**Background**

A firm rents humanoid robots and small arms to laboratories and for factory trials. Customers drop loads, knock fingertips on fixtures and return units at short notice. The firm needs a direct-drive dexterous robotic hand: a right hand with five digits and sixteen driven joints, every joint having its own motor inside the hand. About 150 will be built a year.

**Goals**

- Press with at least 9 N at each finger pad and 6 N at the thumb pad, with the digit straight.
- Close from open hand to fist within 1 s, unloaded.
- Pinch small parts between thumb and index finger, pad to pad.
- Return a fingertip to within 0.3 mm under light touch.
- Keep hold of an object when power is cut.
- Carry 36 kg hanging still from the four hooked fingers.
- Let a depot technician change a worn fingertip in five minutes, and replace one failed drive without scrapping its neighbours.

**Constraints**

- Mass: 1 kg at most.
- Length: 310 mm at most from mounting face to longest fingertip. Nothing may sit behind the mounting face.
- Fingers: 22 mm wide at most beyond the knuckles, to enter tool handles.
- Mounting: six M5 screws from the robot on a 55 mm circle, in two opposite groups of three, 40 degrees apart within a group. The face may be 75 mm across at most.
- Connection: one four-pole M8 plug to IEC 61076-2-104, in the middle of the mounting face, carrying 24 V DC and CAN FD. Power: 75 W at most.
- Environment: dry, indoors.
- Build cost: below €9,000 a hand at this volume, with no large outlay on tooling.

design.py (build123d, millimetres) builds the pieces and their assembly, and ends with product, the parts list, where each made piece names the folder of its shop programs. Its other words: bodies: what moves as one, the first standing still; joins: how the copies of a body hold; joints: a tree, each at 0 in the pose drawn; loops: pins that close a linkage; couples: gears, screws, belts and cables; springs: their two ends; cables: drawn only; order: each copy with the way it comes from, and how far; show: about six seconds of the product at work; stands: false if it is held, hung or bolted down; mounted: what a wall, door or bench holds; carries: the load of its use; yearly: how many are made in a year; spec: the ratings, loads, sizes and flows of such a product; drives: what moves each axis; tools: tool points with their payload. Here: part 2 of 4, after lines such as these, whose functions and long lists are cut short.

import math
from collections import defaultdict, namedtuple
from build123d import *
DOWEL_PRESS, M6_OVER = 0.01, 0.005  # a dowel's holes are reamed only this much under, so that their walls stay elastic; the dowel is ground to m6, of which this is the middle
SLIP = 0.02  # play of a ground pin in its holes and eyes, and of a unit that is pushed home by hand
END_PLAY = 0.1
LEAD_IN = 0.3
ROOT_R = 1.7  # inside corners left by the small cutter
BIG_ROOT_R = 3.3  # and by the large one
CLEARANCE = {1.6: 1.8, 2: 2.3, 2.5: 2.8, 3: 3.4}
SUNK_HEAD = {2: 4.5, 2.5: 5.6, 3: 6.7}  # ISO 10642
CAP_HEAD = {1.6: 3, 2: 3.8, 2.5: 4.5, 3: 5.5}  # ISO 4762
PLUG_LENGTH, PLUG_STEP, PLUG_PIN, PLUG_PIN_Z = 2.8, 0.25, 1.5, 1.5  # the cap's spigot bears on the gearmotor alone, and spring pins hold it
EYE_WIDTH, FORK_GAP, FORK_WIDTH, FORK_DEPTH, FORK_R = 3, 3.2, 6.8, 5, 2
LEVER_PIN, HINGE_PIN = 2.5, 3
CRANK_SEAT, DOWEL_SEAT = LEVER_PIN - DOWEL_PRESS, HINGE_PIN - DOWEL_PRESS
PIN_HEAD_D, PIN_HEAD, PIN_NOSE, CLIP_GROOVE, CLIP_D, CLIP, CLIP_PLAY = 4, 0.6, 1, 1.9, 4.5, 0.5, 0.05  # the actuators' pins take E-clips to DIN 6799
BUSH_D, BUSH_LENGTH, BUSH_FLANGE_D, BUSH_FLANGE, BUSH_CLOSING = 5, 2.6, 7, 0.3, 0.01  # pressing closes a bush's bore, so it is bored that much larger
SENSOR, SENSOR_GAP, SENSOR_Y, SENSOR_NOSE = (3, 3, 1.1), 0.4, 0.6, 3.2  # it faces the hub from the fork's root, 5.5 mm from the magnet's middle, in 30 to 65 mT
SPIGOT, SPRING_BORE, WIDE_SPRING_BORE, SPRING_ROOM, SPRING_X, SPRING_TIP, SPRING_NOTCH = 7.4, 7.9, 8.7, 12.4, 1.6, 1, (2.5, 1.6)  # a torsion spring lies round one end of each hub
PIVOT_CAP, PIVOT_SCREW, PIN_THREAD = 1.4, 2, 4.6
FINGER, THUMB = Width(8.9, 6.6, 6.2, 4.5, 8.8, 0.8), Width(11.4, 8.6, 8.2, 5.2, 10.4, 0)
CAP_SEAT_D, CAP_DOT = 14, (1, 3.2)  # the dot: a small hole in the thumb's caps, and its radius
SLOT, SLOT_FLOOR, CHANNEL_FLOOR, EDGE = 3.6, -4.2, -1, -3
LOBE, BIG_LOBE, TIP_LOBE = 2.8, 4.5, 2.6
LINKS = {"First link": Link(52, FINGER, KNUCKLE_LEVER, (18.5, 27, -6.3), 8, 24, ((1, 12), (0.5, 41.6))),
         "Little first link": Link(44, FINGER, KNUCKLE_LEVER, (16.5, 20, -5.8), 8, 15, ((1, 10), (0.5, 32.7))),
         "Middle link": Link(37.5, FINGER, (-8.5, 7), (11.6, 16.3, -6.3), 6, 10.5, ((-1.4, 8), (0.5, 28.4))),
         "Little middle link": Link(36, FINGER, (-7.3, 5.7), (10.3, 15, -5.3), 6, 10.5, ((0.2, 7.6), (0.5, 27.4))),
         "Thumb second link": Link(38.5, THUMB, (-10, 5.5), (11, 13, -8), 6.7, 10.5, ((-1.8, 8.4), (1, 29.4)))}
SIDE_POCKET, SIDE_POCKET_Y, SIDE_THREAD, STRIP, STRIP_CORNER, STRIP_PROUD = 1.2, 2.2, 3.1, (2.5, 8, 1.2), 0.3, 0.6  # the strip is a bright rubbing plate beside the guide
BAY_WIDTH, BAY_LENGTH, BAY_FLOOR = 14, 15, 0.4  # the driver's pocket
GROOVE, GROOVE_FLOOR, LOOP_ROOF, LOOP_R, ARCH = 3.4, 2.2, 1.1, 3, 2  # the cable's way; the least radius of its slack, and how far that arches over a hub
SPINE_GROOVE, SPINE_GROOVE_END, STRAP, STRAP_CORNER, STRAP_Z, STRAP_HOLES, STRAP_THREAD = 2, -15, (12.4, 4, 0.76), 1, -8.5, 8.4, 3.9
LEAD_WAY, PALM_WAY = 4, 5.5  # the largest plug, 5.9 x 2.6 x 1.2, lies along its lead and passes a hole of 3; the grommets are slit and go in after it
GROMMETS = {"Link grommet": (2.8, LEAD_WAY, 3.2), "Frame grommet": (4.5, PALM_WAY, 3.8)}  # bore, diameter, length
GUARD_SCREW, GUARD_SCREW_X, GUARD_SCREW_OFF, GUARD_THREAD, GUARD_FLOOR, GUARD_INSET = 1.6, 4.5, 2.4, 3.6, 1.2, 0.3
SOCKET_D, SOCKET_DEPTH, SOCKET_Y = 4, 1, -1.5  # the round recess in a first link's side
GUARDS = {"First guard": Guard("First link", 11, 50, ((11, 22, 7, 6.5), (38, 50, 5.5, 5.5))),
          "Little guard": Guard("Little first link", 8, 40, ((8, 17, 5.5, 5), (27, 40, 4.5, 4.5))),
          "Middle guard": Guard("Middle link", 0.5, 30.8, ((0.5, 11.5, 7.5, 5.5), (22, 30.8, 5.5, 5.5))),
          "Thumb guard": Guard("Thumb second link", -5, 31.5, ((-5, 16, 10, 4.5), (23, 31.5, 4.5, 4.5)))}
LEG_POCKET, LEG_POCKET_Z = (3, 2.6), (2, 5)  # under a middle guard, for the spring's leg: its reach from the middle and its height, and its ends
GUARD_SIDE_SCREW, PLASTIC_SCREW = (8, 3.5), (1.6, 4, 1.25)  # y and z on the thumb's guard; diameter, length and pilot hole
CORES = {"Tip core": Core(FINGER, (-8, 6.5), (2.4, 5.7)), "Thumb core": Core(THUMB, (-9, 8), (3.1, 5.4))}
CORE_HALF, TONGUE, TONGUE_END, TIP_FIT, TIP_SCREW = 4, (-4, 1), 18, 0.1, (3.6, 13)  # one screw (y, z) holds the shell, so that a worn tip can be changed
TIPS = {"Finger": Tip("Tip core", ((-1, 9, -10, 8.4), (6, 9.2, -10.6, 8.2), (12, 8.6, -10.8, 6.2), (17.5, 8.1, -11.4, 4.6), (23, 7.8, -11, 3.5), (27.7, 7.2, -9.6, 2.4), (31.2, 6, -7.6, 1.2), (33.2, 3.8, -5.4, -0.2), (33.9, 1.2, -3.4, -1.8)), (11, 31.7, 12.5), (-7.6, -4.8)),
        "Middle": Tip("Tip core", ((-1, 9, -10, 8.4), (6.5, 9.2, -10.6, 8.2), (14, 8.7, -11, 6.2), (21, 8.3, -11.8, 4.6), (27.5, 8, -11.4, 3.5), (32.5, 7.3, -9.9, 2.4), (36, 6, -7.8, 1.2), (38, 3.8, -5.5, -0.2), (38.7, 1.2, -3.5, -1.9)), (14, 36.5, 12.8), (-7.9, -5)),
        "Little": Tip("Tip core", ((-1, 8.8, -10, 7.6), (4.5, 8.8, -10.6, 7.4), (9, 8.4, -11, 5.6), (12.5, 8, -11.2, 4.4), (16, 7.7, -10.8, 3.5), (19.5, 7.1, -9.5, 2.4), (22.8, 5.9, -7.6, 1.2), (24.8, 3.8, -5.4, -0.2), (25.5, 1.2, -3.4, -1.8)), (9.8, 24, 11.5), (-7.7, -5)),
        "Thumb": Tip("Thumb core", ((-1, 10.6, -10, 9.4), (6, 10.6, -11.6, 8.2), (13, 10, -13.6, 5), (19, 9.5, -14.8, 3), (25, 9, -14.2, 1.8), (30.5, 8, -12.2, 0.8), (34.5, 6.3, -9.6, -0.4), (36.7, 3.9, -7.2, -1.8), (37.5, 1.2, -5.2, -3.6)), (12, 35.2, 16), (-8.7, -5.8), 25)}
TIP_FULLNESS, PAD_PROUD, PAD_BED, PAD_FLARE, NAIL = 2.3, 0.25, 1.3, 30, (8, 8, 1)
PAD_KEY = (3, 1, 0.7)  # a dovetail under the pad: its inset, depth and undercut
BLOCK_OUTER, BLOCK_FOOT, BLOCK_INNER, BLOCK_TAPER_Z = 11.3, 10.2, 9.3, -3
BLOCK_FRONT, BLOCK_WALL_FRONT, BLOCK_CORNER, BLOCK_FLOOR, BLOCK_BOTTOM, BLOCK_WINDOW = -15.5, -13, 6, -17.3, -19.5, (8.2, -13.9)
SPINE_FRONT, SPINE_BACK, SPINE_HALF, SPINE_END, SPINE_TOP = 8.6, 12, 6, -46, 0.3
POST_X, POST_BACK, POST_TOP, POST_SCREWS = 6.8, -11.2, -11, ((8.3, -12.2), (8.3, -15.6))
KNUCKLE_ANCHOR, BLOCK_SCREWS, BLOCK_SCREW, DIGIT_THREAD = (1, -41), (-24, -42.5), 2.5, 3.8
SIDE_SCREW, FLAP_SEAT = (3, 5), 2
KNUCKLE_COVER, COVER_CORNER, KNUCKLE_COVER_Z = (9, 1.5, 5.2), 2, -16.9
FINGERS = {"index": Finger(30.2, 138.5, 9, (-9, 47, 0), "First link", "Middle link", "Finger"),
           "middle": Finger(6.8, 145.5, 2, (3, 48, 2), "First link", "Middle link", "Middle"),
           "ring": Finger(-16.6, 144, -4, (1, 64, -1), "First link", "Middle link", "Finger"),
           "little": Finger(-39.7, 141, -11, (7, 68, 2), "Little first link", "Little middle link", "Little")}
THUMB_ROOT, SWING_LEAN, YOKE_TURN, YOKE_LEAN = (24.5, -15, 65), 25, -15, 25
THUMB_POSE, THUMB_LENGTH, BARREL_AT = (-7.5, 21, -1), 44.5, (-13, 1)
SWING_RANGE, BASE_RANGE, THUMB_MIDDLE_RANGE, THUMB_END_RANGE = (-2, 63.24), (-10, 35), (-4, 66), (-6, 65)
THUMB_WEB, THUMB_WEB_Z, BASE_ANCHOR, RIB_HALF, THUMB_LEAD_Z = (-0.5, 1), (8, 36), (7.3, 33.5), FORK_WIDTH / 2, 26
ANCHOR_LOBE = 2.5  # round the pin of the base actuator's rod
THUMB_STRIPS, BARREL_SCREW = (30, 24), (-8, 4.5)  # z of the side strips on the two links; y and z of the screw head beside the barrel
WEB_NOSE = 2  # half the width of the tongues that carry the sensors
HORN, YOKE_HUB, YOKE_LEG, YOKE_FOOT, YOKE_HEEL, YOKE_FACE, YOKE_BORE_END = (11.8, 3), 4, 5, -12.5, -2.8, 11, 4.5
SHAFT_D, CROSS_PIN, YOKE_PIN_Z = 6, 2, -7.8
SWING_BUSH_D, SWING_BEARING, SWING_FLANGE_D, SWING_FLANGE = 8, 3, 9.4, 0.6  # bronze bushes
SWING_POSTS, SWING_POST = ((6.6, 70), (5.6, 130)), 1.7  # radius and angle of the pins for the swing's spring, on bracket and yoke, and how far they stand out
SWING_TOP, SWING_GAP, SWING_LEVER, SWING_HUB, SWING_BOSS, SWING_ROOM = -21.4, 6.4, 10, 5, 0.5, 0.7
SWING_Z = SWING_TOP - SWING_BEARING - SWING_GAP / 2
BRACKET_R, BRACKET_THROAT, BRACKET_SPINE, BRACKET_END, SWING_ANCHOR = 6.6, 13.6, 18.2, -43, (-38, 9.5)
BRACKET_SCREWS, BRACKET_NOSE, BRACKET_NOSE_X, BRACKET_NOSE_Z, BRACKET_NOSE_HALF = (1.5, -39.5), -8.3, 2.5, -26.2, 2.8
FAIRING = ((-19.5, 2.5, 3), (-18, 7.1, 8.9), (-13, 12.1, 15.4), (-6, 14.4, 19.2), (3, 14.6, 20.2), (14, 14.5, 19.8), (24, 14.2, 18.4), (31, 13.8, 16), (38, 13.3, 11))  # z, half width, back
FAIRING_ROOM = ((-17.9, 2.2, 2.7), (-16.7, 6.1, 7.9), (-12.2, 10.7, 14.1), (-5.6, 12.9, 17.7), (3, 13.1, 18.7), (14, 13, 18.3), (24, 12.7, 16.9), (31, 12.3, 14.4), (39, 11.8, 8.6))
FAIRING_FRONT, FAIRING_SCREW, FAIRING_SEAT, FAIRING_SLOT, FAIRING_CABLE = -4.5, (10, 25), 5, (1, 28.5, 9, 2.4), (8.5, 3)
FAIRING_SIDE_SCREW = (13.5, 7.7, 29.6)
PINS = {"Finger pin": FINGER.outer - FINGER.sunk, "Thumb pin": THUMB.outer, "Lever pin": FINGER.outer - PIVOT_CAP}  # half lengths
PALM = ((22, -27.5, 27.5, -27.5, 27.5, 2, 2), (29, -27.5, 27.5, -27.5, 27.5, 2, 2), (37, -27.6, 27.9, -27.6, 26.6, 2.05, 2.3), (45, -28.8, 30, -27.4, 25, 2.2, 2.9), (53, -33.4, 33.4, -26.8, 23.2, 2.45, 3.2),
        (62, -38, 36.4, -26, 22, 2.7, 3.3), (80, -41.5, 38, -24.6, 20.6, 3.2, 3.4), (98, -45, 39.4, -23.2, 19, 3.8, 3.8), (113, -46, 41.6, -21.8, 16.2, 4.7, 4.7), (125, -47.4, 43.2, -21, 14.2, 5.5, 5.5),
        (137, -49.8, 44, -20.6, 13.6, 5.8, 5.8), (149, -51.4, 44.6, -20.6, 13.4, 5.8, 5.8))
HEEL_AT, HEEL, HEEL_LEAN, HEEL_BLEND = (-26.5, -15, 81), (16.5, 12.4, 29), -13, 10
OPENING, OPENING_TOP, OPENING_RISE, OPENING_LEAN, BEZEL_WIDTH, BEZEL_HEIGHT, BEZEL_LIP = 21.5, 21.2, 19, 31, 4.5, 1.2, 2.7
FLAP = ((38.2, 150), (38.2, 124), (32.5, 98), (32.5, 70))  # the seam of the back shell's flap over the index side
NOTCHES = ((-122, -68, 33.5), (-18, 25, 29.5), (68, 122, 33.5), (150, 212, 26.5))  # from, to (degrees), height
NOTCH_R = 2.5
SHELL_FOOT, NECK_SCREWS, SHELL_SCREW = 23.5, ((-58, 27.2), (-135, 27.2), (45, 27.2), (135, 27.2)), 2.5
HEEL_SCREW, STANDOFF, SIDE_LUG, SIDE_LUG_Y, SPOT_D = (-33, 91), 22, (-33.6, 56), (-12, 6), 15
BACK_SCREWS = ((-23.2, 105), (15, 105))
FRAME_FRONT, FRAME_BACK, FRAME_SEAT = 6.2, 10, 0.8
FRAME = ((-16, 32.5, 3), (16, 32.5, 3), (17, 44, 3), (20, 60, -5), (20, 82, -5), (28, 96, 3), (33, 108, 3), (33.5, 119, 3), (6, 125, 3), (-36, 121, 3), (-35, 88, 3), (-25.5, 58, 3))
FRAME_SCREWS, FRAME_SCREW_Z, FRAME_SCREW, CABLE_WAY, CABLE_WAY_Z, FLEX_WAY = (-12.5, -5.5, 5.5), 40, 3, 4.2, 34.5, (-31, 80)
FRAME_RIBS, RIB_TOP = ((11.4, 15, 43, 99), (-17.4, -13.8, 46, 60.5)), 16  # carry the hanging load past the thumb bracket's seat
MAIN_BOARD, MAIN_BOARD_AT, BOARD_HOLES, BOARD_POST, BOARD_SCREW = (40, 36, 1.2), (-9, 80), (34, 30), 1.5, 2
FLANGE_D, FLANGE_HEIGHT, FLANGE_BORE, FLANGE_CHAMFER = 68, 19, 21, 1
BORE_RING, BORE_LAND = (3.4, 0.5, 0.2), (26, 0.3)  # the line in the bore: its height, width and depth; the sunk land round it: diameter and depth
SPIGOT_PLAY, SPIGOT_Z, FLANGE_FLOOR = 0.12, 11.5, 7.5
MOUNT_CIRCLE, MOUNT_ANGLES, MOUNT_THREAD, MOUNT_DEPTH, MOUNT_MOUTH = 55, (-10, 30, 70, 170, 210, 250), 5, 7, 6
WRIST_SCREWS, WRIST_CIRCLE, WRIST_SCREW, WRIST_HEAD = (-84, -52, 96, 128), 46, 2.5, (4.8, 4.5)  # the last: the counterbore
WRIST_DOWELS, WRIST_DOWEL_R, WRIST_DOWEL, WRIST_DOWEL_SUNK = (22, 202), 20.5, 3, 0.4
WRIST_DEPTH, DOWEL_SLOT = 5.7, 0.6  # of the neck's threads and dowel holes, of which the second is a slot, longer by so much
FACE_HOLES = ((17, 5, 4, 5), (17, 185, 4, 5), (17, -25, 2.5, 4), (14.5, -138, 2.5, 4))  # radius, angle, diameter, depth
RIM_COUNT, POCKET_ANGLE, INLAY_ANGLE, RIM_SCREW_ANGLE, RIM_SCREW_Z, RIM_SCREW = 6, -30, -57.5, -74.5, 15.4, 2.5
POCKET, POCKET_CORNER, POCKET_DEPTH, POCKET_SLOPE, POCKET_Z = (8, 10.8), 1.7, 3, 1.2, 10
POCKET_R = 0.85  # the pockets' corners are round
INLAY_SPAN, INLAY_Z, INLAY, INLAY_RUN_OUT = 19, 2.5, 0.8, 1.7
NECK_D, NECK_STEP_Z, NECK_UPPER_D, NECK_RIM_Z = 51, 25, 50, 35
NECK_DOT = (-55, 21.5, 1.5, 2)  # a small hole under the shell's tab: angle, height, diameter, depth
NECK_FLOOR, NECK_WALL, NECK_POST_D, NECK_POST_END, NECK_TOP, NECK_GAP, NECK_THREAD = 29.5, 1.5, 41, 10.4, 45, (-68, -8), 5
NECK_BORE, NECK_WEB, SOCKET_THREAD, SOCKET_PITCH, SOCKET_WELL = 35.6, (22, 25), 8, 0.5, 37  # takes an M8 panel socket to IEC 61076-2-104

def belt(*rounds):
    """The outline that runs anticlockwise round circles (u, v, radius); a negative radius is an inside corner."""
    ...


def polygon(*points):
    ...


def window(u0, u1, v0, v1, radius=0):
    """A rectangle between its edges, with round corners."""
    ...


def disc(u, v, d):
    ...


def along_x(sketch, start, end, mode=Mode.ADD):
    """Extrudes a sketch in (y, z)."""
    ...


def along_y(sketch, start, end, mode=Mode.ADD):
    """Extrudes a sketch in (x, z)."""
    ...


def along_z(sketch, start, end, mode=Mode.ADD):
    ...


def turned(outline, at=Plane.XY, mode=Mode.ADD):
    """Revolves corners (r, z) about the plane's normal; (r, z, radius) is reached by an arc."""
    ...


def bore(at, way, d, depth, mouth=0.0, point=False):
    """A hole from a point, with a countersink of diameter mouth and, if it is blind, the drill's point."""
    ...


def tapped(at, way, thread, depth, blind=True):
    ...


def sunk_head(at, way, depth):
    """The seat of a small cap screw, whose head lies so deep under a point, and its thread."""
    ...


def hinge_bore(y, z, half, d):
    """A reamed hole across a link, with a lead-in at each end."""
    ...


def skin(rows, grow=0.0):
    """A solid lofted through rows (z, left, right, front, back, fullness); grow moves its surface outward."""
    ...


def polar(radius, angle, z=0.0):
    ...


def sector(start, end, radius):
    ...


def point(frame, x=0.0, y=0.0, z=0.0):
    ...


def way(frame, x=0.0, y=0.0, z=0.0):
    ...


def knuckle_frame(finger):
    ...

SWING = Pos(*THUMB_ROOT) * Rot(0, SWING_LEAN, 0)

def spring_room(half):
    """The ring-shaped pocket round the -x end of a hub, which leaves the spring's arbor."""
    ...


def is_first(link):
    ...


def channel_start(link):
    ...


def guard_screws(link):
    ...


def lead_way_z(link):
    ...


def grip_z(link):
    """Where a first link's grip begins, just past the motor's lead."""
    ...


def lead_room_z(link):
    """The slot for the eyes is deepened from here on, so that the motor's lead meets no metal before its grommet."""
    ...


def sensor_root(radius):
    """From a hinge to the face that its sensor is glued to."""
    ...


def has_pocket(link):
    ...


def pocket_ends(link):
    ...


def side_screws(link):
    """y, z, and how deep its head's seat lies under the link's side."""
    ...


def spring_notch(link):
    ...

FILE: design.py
def make_link(name):
    link = LINKS[name]
    w, (ly, lz), (low, high, cheek), notch = link.width, link.lever, link.cheek, EDGE - ROOT_R
    side = [(0, 0, w.lug), (0, link.length, w.lug), (notch, link.length - w.lug - 1.5, -ROOT_R), (notch, high + 3.7, -ROOT_R), (cheek + 1, high, 1)]
    if is_first(link):
        side += [(cheek + 1, low, 1), (notch, low - 4.3, -ROOT_R), (notch, lz + BIG_LOBE + ROOT_R, -ROOT_R), (ly, lz, BIG_LOBE)]
    else:
        side += [(cheek - ROOT_R, low, -ROOT_R), (ly, lz, LOBE)]
    with BuildPart() as part:
        along_x(belt(*side), -w.outer, w.outer)
        if is_first(link):
            # the lever is narrower, so that its caps lie flush with the link's sides
            step, narrow = window(-20, ly + BIG_LOBE + 0.15, -10, lz + BIG_LOBE + ROOT_R), PINS["Lever pin"]
        else:
            # the hub is narrower, to go into the fork of the link before
            step, narrow = belt((12, -12, 0), (12, w.lug + 0.5, 0), (EDGE - 0.5, w.lug + 0.5, 0), (EDGE - 3.4, lz + 1.7, ROOT_R), (-16, lz + 1.7 + ROOT_R, 0), (-16, -12, 0)), w.hub
        for s in (1, -1):
            along_x(step, s * narrow, s * w.outer, Mode.SUBTRACT)
            if has_pocket(link):
                along_x(window(-20, SIDE_POCKET_Y, *pocket_ends(link), ROOT_R), s * (w.outer - SIDE_POCKET), s * w.outer, Mode.SUBTRACT)
            if w.sunk:
                along_x(disc(0, link.length + (CAP_SEAT_D - w.cap) / 2 - 0.2, CAP_SEAT_D), s * (w.outer - w.sunk), s * w.outer, Mode.SUBTRACT)
        spring_room(w.outer)
        along_y(window(-w.inner, w.inner, channel_start(link), link.length + 10, ROOT_R), -20, CHANNEL_FLOOR, Mode.SUBTRACT)
        along_y(window(-SLOT, SLOT, -10, channel_start(link) + 2), -20, SLOT_FLOOR, Mode.SUBTRACT)
        along_y(window(-SLOT, SLOT, lead_room_z(link), channel_start(link) + 4, ROOT_R), -20, CHANNEL_FLOOR, Mode.SUBTRACT)
        along_y(window(-w.inner, w.inner, link.length - sensor_root(w.lug), link.length + 10, ROOT_R), -10, 10, Mode.SUBTRACT)
        for s in (1, -1) * is_first(link):
            along_y(window(s * SENSOR_NOSE, s * w.inner, link.length - link.fork, link.length + 10, ROOT_R - 0.05), -10, 10, Mode.SUBTRACT)  # room for the next link's lever
        along_y(window(*spring_notch(link), 1.2), GROOVE_FLOOR, 10, Mode.SUBTRACT)
        along_y(window(-BAY_WIDTH / 2, BAY_WIDTH / 2, link.bay, link.bay + BAY_LENGTH, ROOT_R), BAY_FLOOR, 10, Mode.SUBTRACT)
        along_y(window(-GROOVE / 2, GROOVE / 2, w.lug - 0.5, link.length, ROOT_R - 0.05), GROOVE_FLOOR, 10, Mode.SUBTRACT)
        bore((0, w.lug, lead_way_z(link)), (0, -1, 0), LEAD_WAY, w.lug - CHANNEL_FLOOR)
        hinge_bore(0, 0, w.outer if is_first(link) else w.hub, BUSH_D)
        hinge_bore(0, link.length, w.outer - w.sunk, HINGE_PIN)
        if is_first(link):
            hinge_bore(ly, lz, PINS["Lever pin"], HINGE_PIN)
            for s in (1, -1):
                bore((s * w.outer, SOCKET_Y, (low + high) / 2), (-s, 0, 0), SOCKET_D, SOCKET_DEPTH)
        else:
            hinge_bore(ly, lz, w.hub, LEVER_PIN)
        for x, z in guard_screws(link):
            tapped((x, w.lug, z), (0, -1, 0), GUARD_SCREW, GUARD_THREAD)
        for y, z, depth in side_screws(link):
            sunk_head((w.outer, y, z), (-1, 0, 0), depth)
    return part.part


def loop_rooms(guard):
    """The hollows of a guard's two humps, open toward the joints, in which the cable's slack stands: from, to, and y of the roof at each. Those at a finger's knuckle and middle joint have no roof."""
    (a0, a1, h0, h1), (b0, b1, h2, h3) = guard.humps
    link = LINKS[guard.link]
    roof, over = link.width.lug - LOOP_ROOF, link.width.lug + h0 + 1
    if is_first(link):
        return [(a0, grip_z(link), over, over), (b0 + 2.2, b1, over, over)]
    return [(a0, a1 - 2.2, over, over) if link.width is FINGER else (a0, a1 - 2.2, roof + h0 - 1, roof + h1), (b0 + 2.2, b1, roof + h2, roof + h3 - 1)]


def plastic_screw(at, way):
    """The seat and pilot hole of a thread-forming screw, whose head lies flush with a point."""
    d, length, pilot = PLASTIC_SCREW
    bore(Vector(at) - Vector(way), way, CAP_HEAD[d] + 0.3, d + 1)
    bore(at, way, pilot, d + length + 0.6)


def make_guard(name):
    """The cover over a link's driver board and cable."""
    guard = GUARDS[name]
    link = LINKS[guard.link]
    back, half = link.width.lug, link.width.outer - GUARD_INSET
    (a0, a1, h0, h1), (b0, b1, h2, h3) = guard.humps
    top = back + GUARD_FLOOR
    with BuildPart() as part:
        along_x(polygon((back, a0), (back + h0 - 1, a0), (back + h0, a0 + 1), (back + h1, a1 - 1.5), (top, a1), (top, b0), (back + h2, b0 + 1.5), (back + h3, b1 - 1), (back + h3 - 1, b1), (back, b1)), -half, half)
        chamfer([e for e in part.edges() if abs(abs(e.center().X) - half) < 1e-6 and min(v.Y for v in e.vertices()) > back + 3.6 and e.length > 3], 0.8)
        for z0, z1 in ((guard.start - 1, link.width.lug + 1), (link.length - link.fork + 1.5, guard.end + 1)):
            if z1 - z0 > 1.5 and z0 < guard.end - 1:
                along_x(window(back - 1, back + 1.2, z0, z1), -half, half, Mode.SUBTRACT)  # room for the hub and the cable
        for z0, z1, y0, y1 in loop_rooms(guard):
            along_x(polygon((back, z0), (y0, z0), (y1, z1), (back, z1)), -GROOVE / 2, GROOVE / 2, Mode.SUBTRACT)
        if name == "Middle guard":
            along_x(window(back, back + LEG_POCKET[1], *LEG_POCKET_Z), -LEG_POCKET[0], 0, Mode.SUBTRACT)  # for the spring's leg
        for x, z in guard_screws(link):
            bore((x, back, z), (0, 1, 0), CLEARANCE[GUARD_SCREW], 12)
            r, inward = CAP_HEAD[GUARD_SCREW] / 2 + 0.25, math.copysign(7, -x)
            along_y(belt((x, z, r), (x, z + inward, r)), top, top + 12, Mode.SUBTRACT)
        if link.width is THUMB:
            plastic_screw((half, *GUARD_SIDE_SCREW), (-1, 0, 0))
    return part.part


def core_outline(core, grow=0.0):
    (ly, lz), (front, back) = core.lever, TONGUE
    return [(0, 0, core.width.lug + grow), (back + ROOT_R, 10.5, grow - ROOT_R), (back - 1, TONGUE_END - 1, 1 + grow), (front + 1, TONGUE_END - 1, 1 + grow),
            (front - ROOT_R, lz + TIP_LOBE + ROOT_R, grow - ROOT_R), (ly, lz, TIP_LOBE + grow)]


def make_core(name):
    core = CORES[name]
    with BuildPart() as part:
        along_x(belt(*core_outline(core)), -CORE_HALF, CORE_HALF)
        along_x(disc(0, 0, 2 * core.width.lug - 0.6), -core.width.hub, core.width.hub)
        along_y(window(-FORK_GAP / 2, FORK_GAP / 2, -10, TONGUE_END), -20, SLOT_FLOOR, Mode.SUBTRACT)
        spring_room(core.width.hub)
        hinge_bore(0, 0, core.width.hub, BUSH_D)
        hinge_bore(*core.lever, CORE_HALF, LEVER_PIN)
        tapped((0, TONGUE[1], TIP_SCREW[1]), (0, -1, 0), PIVOT_SCREW, TONGUE[1] - TONGUE[0], blind=False)
    return part.part


def tip_body(tip, grow=0.0):
    return skin([(z, -half - grow, half + grow, front - grow, back + grow, TIP_FULLNESS) for z, half, front, back in tip.rows])


def pad_plane(tip):
    """The bed of the pad; its normal points out of the finger."""
    (z0, z1, _), (y0, y1), middle = tip.pad, tip.floor, Pos(0, sum(tip.rows[4][2:]) / 2, 0)
    bed = Plane((0, (y0 + y1) / 2, (z0 + z1) / 2), x_dir=(1, 0, 0), z_dir=(0, z0 - z1, y1 - y0))
    return Plane(middle * Rot(0, 0, -tip.roll) * middle.inverse() * Location(bed))


def pad_room(tip, bed, mode):
    """The oval recess, which widens from its bed, and the dovetail under it."""
    (z0, z1, width), (inset, depth, undercut) = tip.pad, PAD_KEY
    ends, flare = (z1 - z0 - width) / 2, 8 * math.tan(math.radians(PAD_FLARE))
    for levels in (((0, 0), (8, flare)), ((-depth, undercut - inset), (0, -inset))):
        loft([bed.offset(h) * belt((0, -ends, width / 2 - PAD_BED + grow), (0, ends, width / 2 - PAD_BED + grow)) for h, grow in levels], ruled=True, mode=mode)


def make_tip_shell(name):
    tip = TIPS[name]
    core = CORES[tip.core]
    (ly, lz), back, (nail_width, nail_length, nail), half, eye = core.lever, tip.rows[0][3], NAIL, CORE_HALF + TIP_FIT, TIP_LOBE + 0.25
    with BuildPart() as shell:
        add(tip_body(tip))
        along_x(polygon((back - 3, -1), (back + nail, -1), (tip.rows[1][3] + nail - 0.4, nail_length - 1), (tip.rows[1][3] - 3, nail_length + 2)), -nail_width / 2, nail_width / 2)
        along_x(polygon((16, -0.6), (-16, 4.6), (-16, -5), (16, -5)), -15, 15, Mode.SUBTRACT)
        along_x(disc(0, 0, 2 * core.width.lug + 1.2), -15, 15, Mode.SUBTRACT)
        along_x(Pos(-TIP_FIT, 0) * belt(*core_outline(core, TIP_FIT)), -half, half, Mode.SUBTRACT)  # the screw draws it onto the tongue's back
        along_x(window(-20, SLOT_FLOOR, 0, lz + eye), -half, half, Mode.SUBTRACT)  # room for lever and rod
        along_x(window(-20, ly + eye, -10, lz + eye, eye), -half - CLIP - PIN_NOSE - 0.2, 15, Mode.SUBTRACT)  # and for the clip and the guide's eye
        along_x(disc(0, 0, SPRING_ROOM + 2 * SPRING_TIP), -SPRING_X - 1.1, -SPRING_X + 0.2, Mode.SUBTRACT)  # for the spring's leg
        pad_room(tip, pad_plane(tip), Mode.SUBTRACT)
        bore((0, *TIP_SCREW), (0, -1, 0), CLEARANCE[PIVOT_SCREW], TIP_SCREW[0], SUNK_HEAD[PIVOT_SCREW])
        bore((0, *TIP_SCREW), (0, 1, 0), SUNK_HEAD[PIVOT_SCREW] + 0.1, 6)
    return shell.part


def make_pad(name):
    """Its bed lies on z = 0."""
    tip = TIPS[name]
    with BuildPart() as pad:
        pad_room(tip, Plane.XY, Mode.ADD)
        add(pad_plane(tip).to_local_coords(tip_body(tip, PAD_PROUD)), mode=Mode.INTERSECT)
    return pad.part


def block_room(front):
    """The plan of the room between the block's walls, round the rib that carries the sensor; on the +x side it ends at front."""
    rib = SENSOR[0] / 2
    return window(-BLOCK_INNER, -rib, -25, SPINE_FRONT, BIG_ROOT_R) + window(rib, BLOCK_INNER, front, SPINE_FRONT, BIG_ROOT_R) + window(-POST_X, POST_X, -25, sensor_root(FINGER.lug))


def make_knuckle_block():
    (ay, az), (sy, sz), (hole_half, hole_front) = KNUCKLE_ANCHOR, SIDE_SCREW, BLOCK_WINDOW
    under = BLOCK_BOTTOM - BIG_ROOT_R
    with BuildPart() as block:
        along_x(belt((SPINE_BACK, SPINE_END, 0), (SPINE_BACK - 2, -6, 2), (sy, sz, 2.6), (BLOCK_WALL_FRONT + 3, -4.5, 2), (BLOCK_WALL_FRONT, POST_TOP, 0), (BLOCK_WALL_FRONT, BLOCK_FLOOR, 0), (BLOCK_FRONT, BLOCK_FLOOR, 0), (BLOCK_FRONT, BLOCK_BOTTOM, 0),
                     (SPINE_FRONT - BIG_ROOT_R, under, -BIG_ROOT_R), (SPINE_FRONT - BIG_ROOT_R, az + 4.6, -BIG_ROOT_R), (ay, az, 2.5), (5, SPINE_END + 1, 1)), -BLOCK_OUTER, BLOCK_OUTER)
        front = [(SPINE_HALF, SPINE_END - 1, 0), (SPINE_HALF + BIG_ROOT_R, under, -BIG_ROOT_R), (BLOCK_FOOT - 0.5, BLOCK_BOTTOM + 0.5, 0.5), (BLOCK_OUTER, BLOCK_TAPER_Z, 0), (BLOCK_OUTER, 10, 0)]
        along_y(belt(*front, *[(-x, z, r) for x, z, r in reversed(front)]), -20, 20, Mode.INTERSECT)
        along_z(belt((BLOCK_CORNER - BLOCK_OUTER - 0.2, BLOCK_FRONT + BLOCK_CORNER, BLOCK_CORNER), (BLOCK_OUTER + 0.2 - BLOCK_CORNER, BLOCK_FRONT + BLOCK_CORNER, BLOCK_CORNER), (BLOCK_OUTER + 0.2, 20, 0), (-BLOCK_OUTER - 0.2, 20, 0)), SPINE_END, 10, Mode.INTERSECT)
        along_y(window(-12, 12, az + 5.6, BLOCK_BOTTOM), -20, SPINE_FRONT, Mode.SUBTRACT)
        for s in (1, -1):
            along_y(window(s * EYE_WIDTH / 2, s * 12, SPINE_END - 1, BLOCK_BOTTOM), -20, SPINE_FRONT, Mode.SUBTRACT)
        along_z(window(-BLOCK_INNER, BLOCK_INNER, -25, 25), SPINE_TOP, 10, Mode.SUBTRACT)
        along_z(block_room(-25), POST_TOP, SPINE_TOP, Mode.SUBTRACT)
        along_z(block_room(POST_BACK), BLOCK_FLOOR, POST_TOP, Mode.SUBTRACT)
        hole = belt((0, hole_front + hole_half, hole_half), (hole_half - BIG_ROOT_R, SPINE_FRONT - BIG_ROOT_R, BIG_ROOT_R), (BIG_ROOT_R - hole_half, SPINE_FRONT - BIG_ROOT_R, BIG_ROOT_R))
        along_z(hole & block_room(-25), BLOCK_BOTTOM, BLOCK_FLOOR, Mode.SUBTRACT)
        along_y(window(-GROOVE / 2, GROOVE / 2, SPINE_GROOVE_END, 10, ROOT_R - 0.05), SPINE_BACK - SPINE_GROOVE, SPINE_BACK, Mode.SUBTRACT)
        for s in (1, -1):
            tapped((s * STRAP_HOLES / 2, SPINE_BACK, STRAP_Z), (0, -1, 0), GUARD_SCREW, STRAP_THREAD, blind=False)
        hinge_bore(0, 0, BLOCK_OUTER, DOWEL_SEAT)
        along_x(disc(ay, az, LEVER_PIN), -EYE_WIDTH, EYE_WIDTH, Mode.SUBTRACT)
        tapped((BLOCK_OUTER, sy, sz), (-1, 0, 0), PIVOT_SCREW, BLOCK_OUTER - BLOCK_INNER, blind=False)
        for x, z in POST_SCREWS:
            tapped((x, BLOCK_WALL_FRONT, z), (0, 1, 0), GUARD_SCREW, SIDE_THREAD + 1, blind=False)
        tapped((0, SPINE_BACK, BLOCK_SCREWS[0]), (0, -1, 0), BLOCK_SCREW, SPINE_BACK - SPINE_FRONT, blind=False)
        tapped((0, SPINE_BACK, BLOCK_SCREWS[1]), (0, -1, 0), BLOCK_SCREW, DIGIT_THREAD)
    return block.part


def make_grip_strap():
    """Presses the pad onto the flexible circuit, in the groove of the block's spine."""
    length, width, thick = STRAP
    with BuildPart() as strap:
        along_z(window(-length / 2, length / 2, -width / 2, width / 2, STRAP_CORNER), 0, thick)
        with GridLocations(STRAP_HOLES, 0, 2, 1):
            Hole(CLEARANCE[GUARD_SCREW] / 2)
    return strap.part


def make_knuckle_cover():
    width, thick, height = KNUCKLE_COVER
    with BuildPart() as cover:
        along_z(window(-width / 2, width / 2, -height / 2, height / 2, COVER_CORNER), 0, thick)
    return cover.part

# ================================================================ thumb base
def make_thumb_first_link():
    w, (front, back), (start, end), (ay, az) = THUMB, THUMB_WEB, THUMB_WEB_Z, BASE_ANCHOR
    with BuildPart() as part:
        along_x(belt((0, 0, w.lug), (w.lug + ROOT_R, az - ANCHOR_LOBE - ROOT_R, -ROOT_R), (ay, az, ANCHOR_LOBE), (w.lug + ROOT_R, az + ANCHOR_LOBE + ROOT_R + 0.5, -ROOT_R), (0, THUMB_LENGTH, w.lug),
                     (FAIRING_FRONT - ROOT_R, THUMB_LENGTH - 6, -ROOT_R), (FAIRING_FRONT - ROOT_R, 7.5, -ROOT_R), (*BARREL_AT, 5)), -w.outer, w.outer)
        along_y(window(-w.inner, w.inner, -10, THUMB_LENGTH + 10), -20, front, Mode.SUBTRACT)
        along_y(window(-w.inner, w.inner, -10, az - ANCHOR_LOBE - ROOT_R), back, 20, Mode.SUBTRACT)
        along_y(window(-FORK_GAP / 2, FORK_GAP / 2, 0, THUMB_LENGTH), back, 20, Mode.SUBTRACT)
        for s in (1, -1):
            along_y(window(s * RIB_HALF, s * w.inner, 0, THUMB_LENGTH), back, 20, Mode.SUBTRACT)
            along_y(window(s * RIB_HALF, s * w.outer, 0, THUMB_LENGTH), w.lug, 20, Mode.SUBTRACT)
            tapped((s * FAIRING_SCREW[0], w.lug, FAIRING_SCREW[1]), (0, -1, 0), GUARD_SCREW, GUARD_THREAD)
        for far, root, nose in ((-20, start, sensor_root(YOKE_HUB)), (THUMB_LENGTH + 10, end + 0.5, THUMB_LENGTH - sensor_root(w.lug))):
            along_y(window(-RIB_HALF, RIB_HALF, far, nose), -20, 20, Mode.SUBTRACT)
            along_y(window(-RIB_HALF, RIB_HALF, far, root), back, 20, Mode.SUBTRACT)
            for s in (1, -1):
                along_y(window(s * WEB_NOSE, s * w.inner, far, root, BIG_ROOT_R - 0.05), -20, 20, Mode.SUBTRACT)
        bore((0, back, THUMB_LEAD_Z), (0, -1, 0), LEAD_WAY, back - front)
        hinge_bore(0, 0, w.outer, DOWEL_SEAT)
        hinge_bore(0, THUMB_LENGTH, w.outer, HINGE_PIN)
        hinge_bore(*BARREL_AT, w.outer, HINGE_PIN)
        tapped((w.outer, *BARREL_SCREW), (-1, 0, 0), GUARD_SCREW, w.outer - w.inner, blind=False)
        along_x(disc(ay, az, LEVER_PIN), -RIB_HALF, RIB_HALF, Mode.SUBTRACT)
    return part.part


YOKE_SHAFT = Rot(0, -YOKE_LEAN, 0)  # the swing axis as the yoke sees it
YOKE_POST, POST_HOLE = point(YOKE_SHAFT, *polar(SWING_POSTS[1][0], SWING_POSTS[1][1] - YOKE_TURN, -YOKE_FACE)), 2.6


def make_thumb_yoke():
    hub, face = THUMB.hub, point(YOKE_SHAFT, z=-YOKE_FACE)
    with BuildPart() as yoke:
        along_x(belt((YOKE_LEG, YOKE_FOOT, 0), (YOKE_LEG + ROOT_R, -4.4, -ROOT_R), (*HORN, 2.5), (5.5, 2.6, -ROOT_R), (0, 0, YOKE_HUB), (-YOKE_LEG, -4, 0), (-YOKE_LEG, YOKE_FOOT, 0)), -hub, hub)
        extrude(Plane(YOKE_SHAFT).offset(-YOKE_FACE) * window(-20, 20, -20, 20), amount=10, dir=face, mode=Mode.SUBTRACT)
        for s in (1, -1):
            along_x(window(0, 20, -10, 10) - belt((YOKE_LEG, YOKE_FOOT, 0), (YOKE_LEG, -4, 0), (0, 0, YOKE_HUB), (-YOKE_LEG, -4, 0), (-YOKE_LEG, YOKE_FOOT, 0)), s * EYE_WIDTH / 2, s * hub, Mode.SUBTRACT)
        along_x(window(-10, 10, -20, 0) - disc(0, 0, SPRING_BORE), -hub, YOKE_HEEL, Mode.SUBTRACT)
        spring_room(hub)
        hinge_bore(0, 0, hub, BUSH_D)
        along_x(disc(*HORN, LEVER_PIN), -hub, hub, Mode.SUBTRACT)
        bore(face, way(YOKE_SHAFT, z=1), SHAFT_D, YOKE_FACE - YOKE_BORE_END, SHAFT_D + 2 * LEAD_IN)
        bore(point(YOKE_SHAFT, 0, YOKE_LEG, YOKE_PIN_Z), (0, -1, 0), CROSS_PIN, 2 * YOKE_LEG, CROSS_PIN + 2 * LEAD_IN)
        bore(YOKE_POST, way(YOKE_SHAFT, z=1), PLUG_PIN, POST_HOLE, point=True)
    return yoke.part


SWING_TURN = (SWING_RANGE[0] + SWING_RANGE[1]) / 2  # the lever stands square to its rod at half swing


def make_swing_shaft():
    """Slides into yoke and lever, where it can be turned until the holes for the spring pins meet; its collar is the spring's arbor."""
    end, top, r = SWING_TOP - 2 * SWING_BEARING - SWING_GAP, -YOKE_BORE_END - 0.5, (SHAFT_D - SLIP) / 2
    with BuildPart() as shaft:
        turned([(0, end), (r - LEAD_IN, end), (r, end + LEAD_IN), (r, SWING_TOP), (SPIGOT / 2, SWING_TOP), (SPIGOT / 2, -YOKE_FACE), (r, -YOKE_FACE), (r, top - LEAD_IN), (r - LEAD_IN, top), (0, top)])
        for z, across in ((YOKE_PIN_Z, polar(1, YOKE_TURN + 90)), (SWING_Z, polar(1, SWING_TURN))):
            bore(Vector(0, 0, z) - across * SHAFT_D, across, CROSS_PIN, 2 * SHAFT_D)
    return shaft.part


def make_swing_lever():
    half, boss = SWING_GAP / 2 - SWING_BOSS, (SWING_GAP - END_PLAY) / 2
    with BuildPart() as lever:
        along_z(belt((0, 0, SWING_HUB), (0, SWING_LEVER, LOBE)), -half, half)
        along_z(disc(0, 0, SWING_BUSH_D), -boss, boss)
        along_z(window(-10, 10, SWING_HUB + 1, 20), -FORK_GAP / 2, FORK_GAP / 2, Mode.SUBTRACT)
        for s in (1, -1):
            bore((0, 0, s * boss), (0, 0, -s), SHAFT_D, boss, SHAFT_D + 0.4)
        bore((0, SWING_LEVER, half), (0, 0, -1), CRANK_SEAT, 2 * half, CRANK_SEAT + 2 * LEAD_IN)
        bore((SWING_HUB, 0, 0), (-1, 0, 0), CROSS_PIN, 2 * SWING_HUB, CROSS_PIN + 2 * LEAD_IN)
    return lever.part


BRACKET_BASE = FRAME_FRONT + FRAME_SEAT - THUMB_ROOT[1]
CRANK_ACCESS = (*tuple(polar(SWING_LEVER, 90 + SWING_TURN) - Vector(0.3, 0))[:2], 3.6)
BRACKET_HALF = SWING_GAP / 2 + SWING_BEARING - SWING_FLANGE


def make_thumb_bracket():
    """Carries the swing's bushes and the swing actuator's rear pin; z = 0 is the lever's middle."""
    (ax, ay), r, gap = SWING_ANCHOR, BRACKET_R, SWING_GAP / 2
    nose_z = BRACKET_NOSE_Z - SWING_Z
    with BuildPart() as bracket:
        along_z(belt((r, BRACKET_BASE, 0), (BRACKET_END, BRACKET_BASE, 0), (BRACKET_END + 1, 14, 1), (ax, ay, 2.5), (ax + 4.4, BRACKET_SPINE - BIG_ROOT_R, -BIG_ROOT_R),
                     (-r - BIG_ROOT_R, BRACKET_SPINE - BIG_ROOT_R, -BIG_ROOT_R), (0, 0, r), (BRACKET_NOSE_X - 2, BRACKET_NOSE + 1, 1), (BRACKET_NOSE_X + 2, BRACKET_NOSE + 1, 1), (r - 1, 0, 1)), -BRACKET_HALF, BRACKET_HALF)
        along_x(window(-SWING_HUB - SWING_ROOM, BRACKET_THROAT, -gap, gap, ROOT_R), -r - 1, r + 1, Mode.SUBTRACT)
        along_x(window(-12, -r, -10, nose_z - BRACKET_NOSE_HALF), -r - 1, r + 1, Mode.SUBTRACT)
        for s in (1, -1):
            along_z(window(BRACKET_END - 1, -20, 0, BRACKET_SPINE), s * EYE_WIDTH / 2, s * BRACKET_HALF, Mode.SUBTRACT)
            bore((0, 0, s * BRACKET_HALF), (0, 0, -s), SWING_BUSH_D, BRACKET_HALF, SWING_BUSH_D + 0.4)
        along_z(disc(ax, ay, LEVER_PIN), -BRACKET_HALF, BRACKET_HALF, Mode.SUBTRACT)
        bore(polar(*SWING_POSTS[0], BRACKET_HALF), (0, 0, -1), PLUG_PIN, BRACKET_HALF)
        along_z(disc(*CRANK_ACCESS), -BRACKET_HALF, BRACKET_HALF, Mode.SUBTRACT)  # way in for the crank's dowel
        for x in BRACKET_SCREWS:
            tapped((x, BRACKET_BASE, 0), (0, -1, 0), BLOCK_SCREW, DIGIT_THREAD)
        tapped((BRACKET_NOSE_X, BRACKET_NOSE, nose_z), (0, 1, 0), SHELL_SCREW, DIGIT_THREAD, blind=False)
    return bracket.part


def make_thumb_fairing():
    rows = [(z, -half, half, -back, back, 2.3 + max(z, 0) / 25) for z, half, back in FAIRING]
    (sx, sz), (slot_y, slot_z, slot_length, slot_width), lug = FAIRING_SCREW, FAIRING_SLOT, THUMB.lug
    hollow = skin([(z, -half, half, -back, back, 2.3 + max(z, 0) / 25) for z, half, back in FAIRING_ROOM])
    with BuildPart() as fairing:
        add(skin(rows))
        add(hollow, mode=Mode.SUBTRACT)
        for s in (1, -1):
            along_y(window(s * (sx + 0.3) - 2.7, s * (sx + 0.3) + 2.7, sz - 2.6, (FAIRING_SIDE_SCREW[2] if s > 0 else sz) + 2.6, 1), lug, lug + FAIRING_SEAT)
        along_x(belt((0, 0, lug + 0.1), (lug, 50, 0), (-30, 50, 0), (-30, -lug - 0.1, 0)), -THUMB.outer - 0.25, THUMB.outer + 0.25, Mode.SUBTRACT)
        along_x(polygon((FAIRING_FRONT, 50), (-30, 50), (-30, -25), (-12, -25), (-12, -11), (FAIRING_FRONT - 2.5, -7.5), (FAIRING_FRONT, -3)), -20, 20, Mode.SUBTRACT)
        bore((0, *FAIRING_CABLE), (-1, 0, 0), PALM_WAY, 20)  # on the side that faces into the palm through the whole swing
        along_x(disc(0, THUMB_LENGTH, 2 * lug + 3.4), -20, 20, Mode.SUBTRACT)
        along_x(polygon((22, 24.5), (7, 35), (6, 45), (22, 45)), -20, 20, Mode.SUBTRACT)
        for angle, back in ((0, 10.2), (BASE_RANGE[1], 5.3)):  # way for the swing shaft and its spring
            shaft = Plane(Rot(-angle, 0, 0) * YOKE_SHAFT)
            extrude(shaft.offset(-YOKE_FACE) * window(-5.3, 5.3, -25, back, 4.6), amount=15, dir=-shaft.z_dir, mode=Mode.SUBTRACT)
        along_x(window(slot_y - slot_width / 2, slot_y + slot_width / 2, slot_z - slot_length / 2, slot_z + slot_length / 2, 1), 13.1, 20, Mode.SUBTRACT)
        for s in (1, -1):
            bore((s * sx, lug, sz), (0, 1, 0), CLEARANCE[GUARD_SCREW], 20)
            along_y(belt(*[(s * x, sz, CAP_HEAD[GUARD_SCREW] / 2 + 0.25) for x in (sx, sx + 6)]), lug + FAIRING_SEAT, 25, Mode.SUBTRACT)
        plastic_screw(FAIRING_SIDE_SCREW, (-1, 0, 0))
    return fairing.part


# ================================================================ palm and wrist, all about the flange's face
def on_frame(x, z, lean):
    return Pos(x, z) * Rot(0, 0, -lean)


def make_palm_frame():
    seat, thick = FRAME_FRONT + FRAME_SEAT, FRAME_BACK - FRAME_FRONT
    with BuildPart() as frame:
        along_y(belt(*FRAME), FRAME_FRONT, FRAME_BACK)
        for rib in FRAME_RIBS:
            along_y(window(*rib, 1), FRAME_BACK, RIB_TOP)
        for x, z in frame_ways():
            bore((x, FRAME_FRONT, z), (0, 1, 0), GROMMETS["Frame grommet"][1], thick)
        for x, z in board_holes():
            along_y(belt((x, z, 2.3), (FRAME_RIBS[0][0] + 1, z, 2.3)) if x > 0 else disc(x, z, 4.6), FRAME_BACK, FRAME_BACK + BOARD_POST)
            tapped((x, FRAME_BACK + BOARD_POST, z), (0, -1, 0), BOARD_SCREW, thick + BOARD_POST, blind=False)
        for finger in FINGERS.values():
            at = on_frame(finger.x, finger.z, finger.fan)
            along_y(at * window(-SPINE_HALF - 0.05, SPINE_HALF + 0.05, SPINE_END - 2, 0, ROOT_R), 0, seat, Mode.SUBTRACT)
            along_y(at * window(-BLOCK_OUTER - 3, BLOCK_OUTER + 3, BLOCK_BOTTOM - BIG_ROOT_R - 0.2, 0, ROOT_R), 0, seat, Mode.SUBTRACT)
        along_y(on_frame(THUMB_ROOT[0], THUMB_ROOT[2], SWING_LEAN) * window(-70, 30, SWING_Z - BRACKET_HALF - 0.05, SWING_Z + BRACKET_HALF + 0.05), 0, seat, Mode.SUBTRACT)
        for x, z in digit_screws():
            bore((x, FRAME_BACK, z), (0, -1, 0), CLEARANCE[BLOCK_SCREW], thick, SUNK_HEAD[BLOCK_SCREW])
        for x in FRAME_SCREWS:
            bore((x, FRAME_FRONT, FRAME_SCREW_Z), (0, 1, 0), CLEARANCE[FRAME_SCREW], thick, SUNK_HEAD[FRAME_SCREW] + 2 * FRAME_SEAT)
        for x, z in (*BACK_SCREWS, HEEL_SCREW):
            tapped((x, FRAME_BACK, z), (0, -1, 0), SHELL_SCREW, thick, blind=False)
    return frame.part


def frame_ways():
    return [(0, CABLE_WAY_Z), FLEX_WAY]


def board_holes():
    return [(MAIN_BOARD_AT[0] + i * BOARD_HOLES[0] / 2, MAIN_BOARD_AT[1] + j * BOARD_HOLES[1] / 2) for i in (-1, 1) for j in (-1, 1)]


def digit_screws():
    spots = [point(knuckle_frame(f), z=z) for f in FINGERS.values() for z in BLOCK_SCREWS] + [point(SWING, x, 0, SWING_Z) for x in BRACKET_SCREWS]
    return [(p.X, p.Z) for p in spots]


def rim_angles(first):
    return [first + k * 360 / RIM_COUNT for k in range(RIM_COUNT)]


def neck_posts():
    """The two posts that the frame is screwed to; the cable passes between them."""
    return [window(-NECK_D / 2, -CABLE_WAY / 2, FRAME_BACK, NECK_D), window(CABLE_WAY / 2, NECK_POST_END, FRAME_BACK, NECK_D)]


def make_wrist_neck():
    spigot, (web_low, web_high), (dot_angle, dot_z, *dot) = (NECK_D - SPIGOT_PLAY) / 2, NECK_WEB, NECK_DOT
    with BuildPart() as neck:
        turned([(NECK_BORE / 2, SPIGOT_Z), (spigot - 0.5, SPIGOT_Z), (spigot, SPIGOT_Z + 0.5), (spigot, NECK_STEP_Z), (NECK_UPPER_D / 2, NECK_STEP_Z),
                (NECK_UPPER_D / 2, NECK_RIM_Z), (NECK_POST_D / 2, NECK_RIM_Z), (NECK_POST_D / 2, NECK_TOP), (0, NECK_TOP), (0, web_low), (NECK_BORE / 2, web_low)])
        along_z(window(-30, 30, -30, 30) - neck_posts(), NECK_RIM_Z, NECK_TOP, Mode.SUBTRACT)
        for size, floor in ((NECK_UPPER_D - 2 * NECK_WALL, NECK_FLOOR), (SOCKET_WELL, web_high)):
            well = (disc(0, 0, size) & window(-30, 30, -30, FRAME_BACK)).face()
            along_z(well.fillet_2d(BIG_ROOT_R, [v for v in well.vertices() if v.Y > 1]), floor, NECK_RIM_Z, Mode.SUBTRACT)
        along_z(sector(*NECK_GAP, NECK_D), NECK_FLOOR, NECK_RIM_Z, Mode.SUBTRACT)
        along_z(window(-CABLE_WAY / 2, CABLE_WAY / 2, 0, NECK_POST_D / 2, ROOT_R), CABLE_WAY_Z - CABLE_WAY / 2, NECK_RIM_Z, Mode.SUBTRACT)
        along_z(disc(0, 0, SOCKET_THREAD), web_low, web_high, Mode.SUBTRACT)
        for angle in rim_angles(RIM_SCREW_ANGLE):
            tapped(polar(NECK_D / 2, angle, RIM_SCREW_Z), polar(-1, angle), RIM_SCREW, (NECK_D - NECK_BORE) / 2 + 0.1, blind=False)
        for angle in WRIST_SCREWS:
            tapped(polar(WRIST_CIRCLE / 2, angle, SPIGOT_Z), (0, 0, 1), WRIST_SCREW, WRIST_DEPTH)
        bore(polar(WRIST_DOWEL_R, WRIST_DOWELS[0], SPIGOT_Z), (0, 0, 1), WRIST_DOWEL + SLIP, WRIST_DEPTH)
        along_z(Rot(0, 0, WRIST_DOWELS[1]) * belt(*[(WRIST_DOWEL_R + s * DOWEL_SLOT / 2, 0, (WRIST_DOWEL + SLIP) / 2) for s in (1, -1)]), SPIGOT_Z, SPIGOT_Z + WRIST_DEPTH, Mode.SUBTRACT)
        bore(polar(NECK_D / 2, dot_angle, dot_z), polar(-1, dot_angle), *dot, point=True)
        for angle, z in NECK_SCREWS:
            tapped(polar(NECK_D / 2, angle, z), polar(-1, angle), PIVOT_SCREW, NECK_THREAD)
        for x in FRAME_SCREWS:
            tapped((x, FRAME_BACK, FRAME_SCREW_Z), (0, 1, 0), FRAME_SCREW, NECK_POST_D / 2 - FRAME_BACK, blind=False)
    return neck.part


def pocket_outline(grow=0.0):
    (width, height), c, r = POCKET, POCKET_CORNER, POCKET_R
    u, v = width / 2 - r, height / 2 - r
    return belt(*[(a, b, r + grow) for a, b in ((u, c - v), (u, v - c), (u - c, v), (c - u, v), (-u, v - c), (-u, c - v), (c - u, -v), (u - c, -v))])


def make_flange():
    r, c = FLANGE_D / 2, FLANGE_CHAMFER
    with BuildPart() as flange:
        turned([(FLANGE_BORE / 2, c), (FLANGE_BORE / 2 + c, 0), (r - c, 0), (r, c), (r, FLANGE_HEIGHT - LEAD_IN), (r - LEAD_IN, FLANGE_HEIGHT), (NECK_D / 2 + 0.5, FLANGE_HEIGHT),
                (NECK_D / 2, FLANGE_HEIGHT - 0.5), (NECK_D / 2, SPIGOT_Z), (NECK_BORE / 2, SPIGOT_Z), (NECK_BORE / 2, FLANGE_FLOOR), (FLANGE_BORE / 2, FLANGE_FLOOR)])
        bore((0, 0, 0), (0, 0, 1), *BORE_LAND)
        along_z(disc(0, 0, FLANGE_BORE + 2 * BORE_RING[2]), BORE_RING[0], BORE_RING[0] + BORE_RING[1], Mode.SUBTRACT)
        for angle in MOUNT_ANGLES:
            tapped(polar(MOUNT_CIRCLE / 2, angle), (0, 0, 1), MOUNT_THREAD, MOUNT_DEPTH)
            bore(polar(MOUNT_CIRCLE / 2, angle), (0, 0, 1), MOUNT_THREAD, MOUNT_DEPTH / 2, MOUNT_MOUTH)
        for angle in WRIST_SCREWS:
            bore(polar(WRIST_CIRCLE / 2, angle), (0, 0, 1), *WRIST_HEAD)
            bore(polar(WRIST_CIRCLE / 2, angle), (0, 0, 1), CLEARANCE[WRIST_SCREW], SPIGOT_Z)
        for angle in WRIST_DOWELS:
            bore(polar(WRIST_DOWEL_R, angle), (0, 0, 1), WRIST_DOWEL - DOWEL_PRESS, SPIGOT_Z, WRIST_DOWEL + LEAD_IN)
        for radius, angle, d, depth in FACE_HOLES:
            bore(polar(radius, angle), (0, 0, 1), d, depth)
        for angle in rim_angles(POCKET_ANGLE):
            face = Plane(polar(r, angle, POCKET_Z), x_dir=polar(1, angle + 90), z_dir=polar(1, angle))
            extrude(face * pocket_outline(), amount=POCKET_DEPTH, dir=-face.z_dir, mode=Mode.SUBTRACT)
            loft([face.offset(-POCKET_SLOPE) * pocket_outline(), face * pocket_outline(POCKET_SLOPE)], ruled=True, mode=Mode.SUBTRACT)
        for angle in rim_angles(INLAY_ANGLE):
            along_z(Rot(0, 0, angle) * inlay_bed(), INLAY_Z, FLANGE_HEIGHT, Mode.SUBTRACT)
        for angle in rim_angles(RIM_SCREW_ANGLE):
            bore(polar(r, angle, RIM_SCREW_Z), polar(-1, angle), CLEARANCE[RIM_SCREW], r - NECK_D / 2 + 1, SUNK_HEAD[RIM_SCREW] + 0.2)
    return flange.part


def inlay_bed():
    """What the cutter sweeps along the rim."""
    mid, half = FLANGE_D / 2 - INLAY + INLAY_RUN_OUT, INLAY_SPAN / 2
    arc = lambda radius: Edge.make_three_point_arc(polar(radius, -half), polar(radius, 0), polar(radius, half))
    ends = [Edge.make_three_point_arc(polar(mid - INLAY_RUN_OUT, a), polar(mid, a) + polar(INLAY_RUN_OUT, a + math.copysign(90, a)), polar(mid + INLAY_RUN_OUT, a)) for a in (half, -half)]
    return Face(Wire([arc(mid - INLAY_RUN_OUT), ends[0], arc(mid + INLAY_RUN_OUT), ends[1]]))


def make_rim_inlay():
    with BuildPart() as inlay:
        along_z(sector(-INLAY_SPAN / 2, INLAY_SPAN / 2, FLANGE_D), INLAY_Z, FLANGE_HEIGHT - LEAD_IN)
        turned([(FLANGE_D / 2 - INLAY, 0), (FLANGE_D / 2, 0), (FLANGE_D / 2, FLANGE_HEIGHT), (FLANGE_D / 2 - INLAY, FLANGE_HEIGHT)], mode=Mode.INTERSECT)
    return inlay.part


def heel(grow=0.0):
    ball = Solid.make_sphere(1).transform_geometry(Matrix([[HEEL[0] + grow, 0, 0, 0], [0, HEEL[1] + grow, 0, 0], [0, 0, HEEL[2] + grow, 0], [0, 0, 0, 1]]))
    return Pos(*HEEL_AT) * Rot(0, HEEL_LEAN, 0) * ball


def thumb_opening(grow=0.0, mode=Mode.SUBTRACT):
    """The egg-shaped room that the thumb's base sweeps."""
    low, high, sine = OPENING + grow, OPENING_TOP + grow, (OPENING - OPENING_TOP) / OPENING_RISE
    cosine = math.sqrt(1 - sine ** 2)
    axis = Plane(THUMB_ROOT, x_dir=(0, 1, 0), z_dir=way(Rot(0, OPENING_LEAN, 0), z=1))
    return turned([(0, -low), (low * cosine, low * sine, low), (high * cosine, OPENING_RISE + high * sine), (0, OPENING_RISE + high, high)], axis, mode)


def trim_shell(side, room=0.0):
    """What both shells share: wrist edge, thumb opening and neck screws; side is the sign of y."""
    along_z(disc(0, 0, 80), 0, SHELL_FOOT, Mode.SUBTRACT)
    for start, end, height in NOTCHES:
        spread, middle = math.tan(math.radians(end - start) / 2), (start + end) / 2
        loft([Plane(polar(r, middle), x_dir=polar(1, middle + 90), z_dir=polar(1, middle)) * window(-r * spread, r * spread, 0, height, NOTCH_R) for r in (15, 35)], ruled=True, mode=Mode.SUBTRACT)
    along_z(disc(0, 0, NECK_D + 0.7), 0, NECK_RIM_Z + 0.3, Mode.SUBTRACT)
    thumb_opening(room)
    for angle, z in [screw for screw in NECK_SCREWS if screw[0] * side > 0]:
        along_z((disc(0, 0, NECK_D + 2) - disc(0, 0, NECK_UPPER_D + 0.1)) & sector(angle - 7, angle + 7, NECK_D), NECK_STEP_Z + 0.3, z + 3)  # a pad that lands on the neck
        bore(polar(PALM[0][2] + 0.1, angle, z), polar(-1, angle), CLEARANCE[2], 4, SUNK_HEAD[2] + 0.2)
        bore(polar(PALM[0][2] + 0.1, angle, z), polar(1, angle), SUNK_HEAD[2] + 0.3, 2)


def flap(grow=0.0):
    return polygon(*((x - grow, z) for x, z in FLAP), (60, FLAP[-1][1]), (60, FLAP[0][1]))


def side_lug():
    """The swelling that takes the screw between the two shells."""
    x, z = SIDE_LUG
    return belt((x, z, 3.75), (x + 4.6, z - 9.5, 0.4), (x + 2.5, z - 2, 1.2), (x - 3.2, z + 9, 0.4))
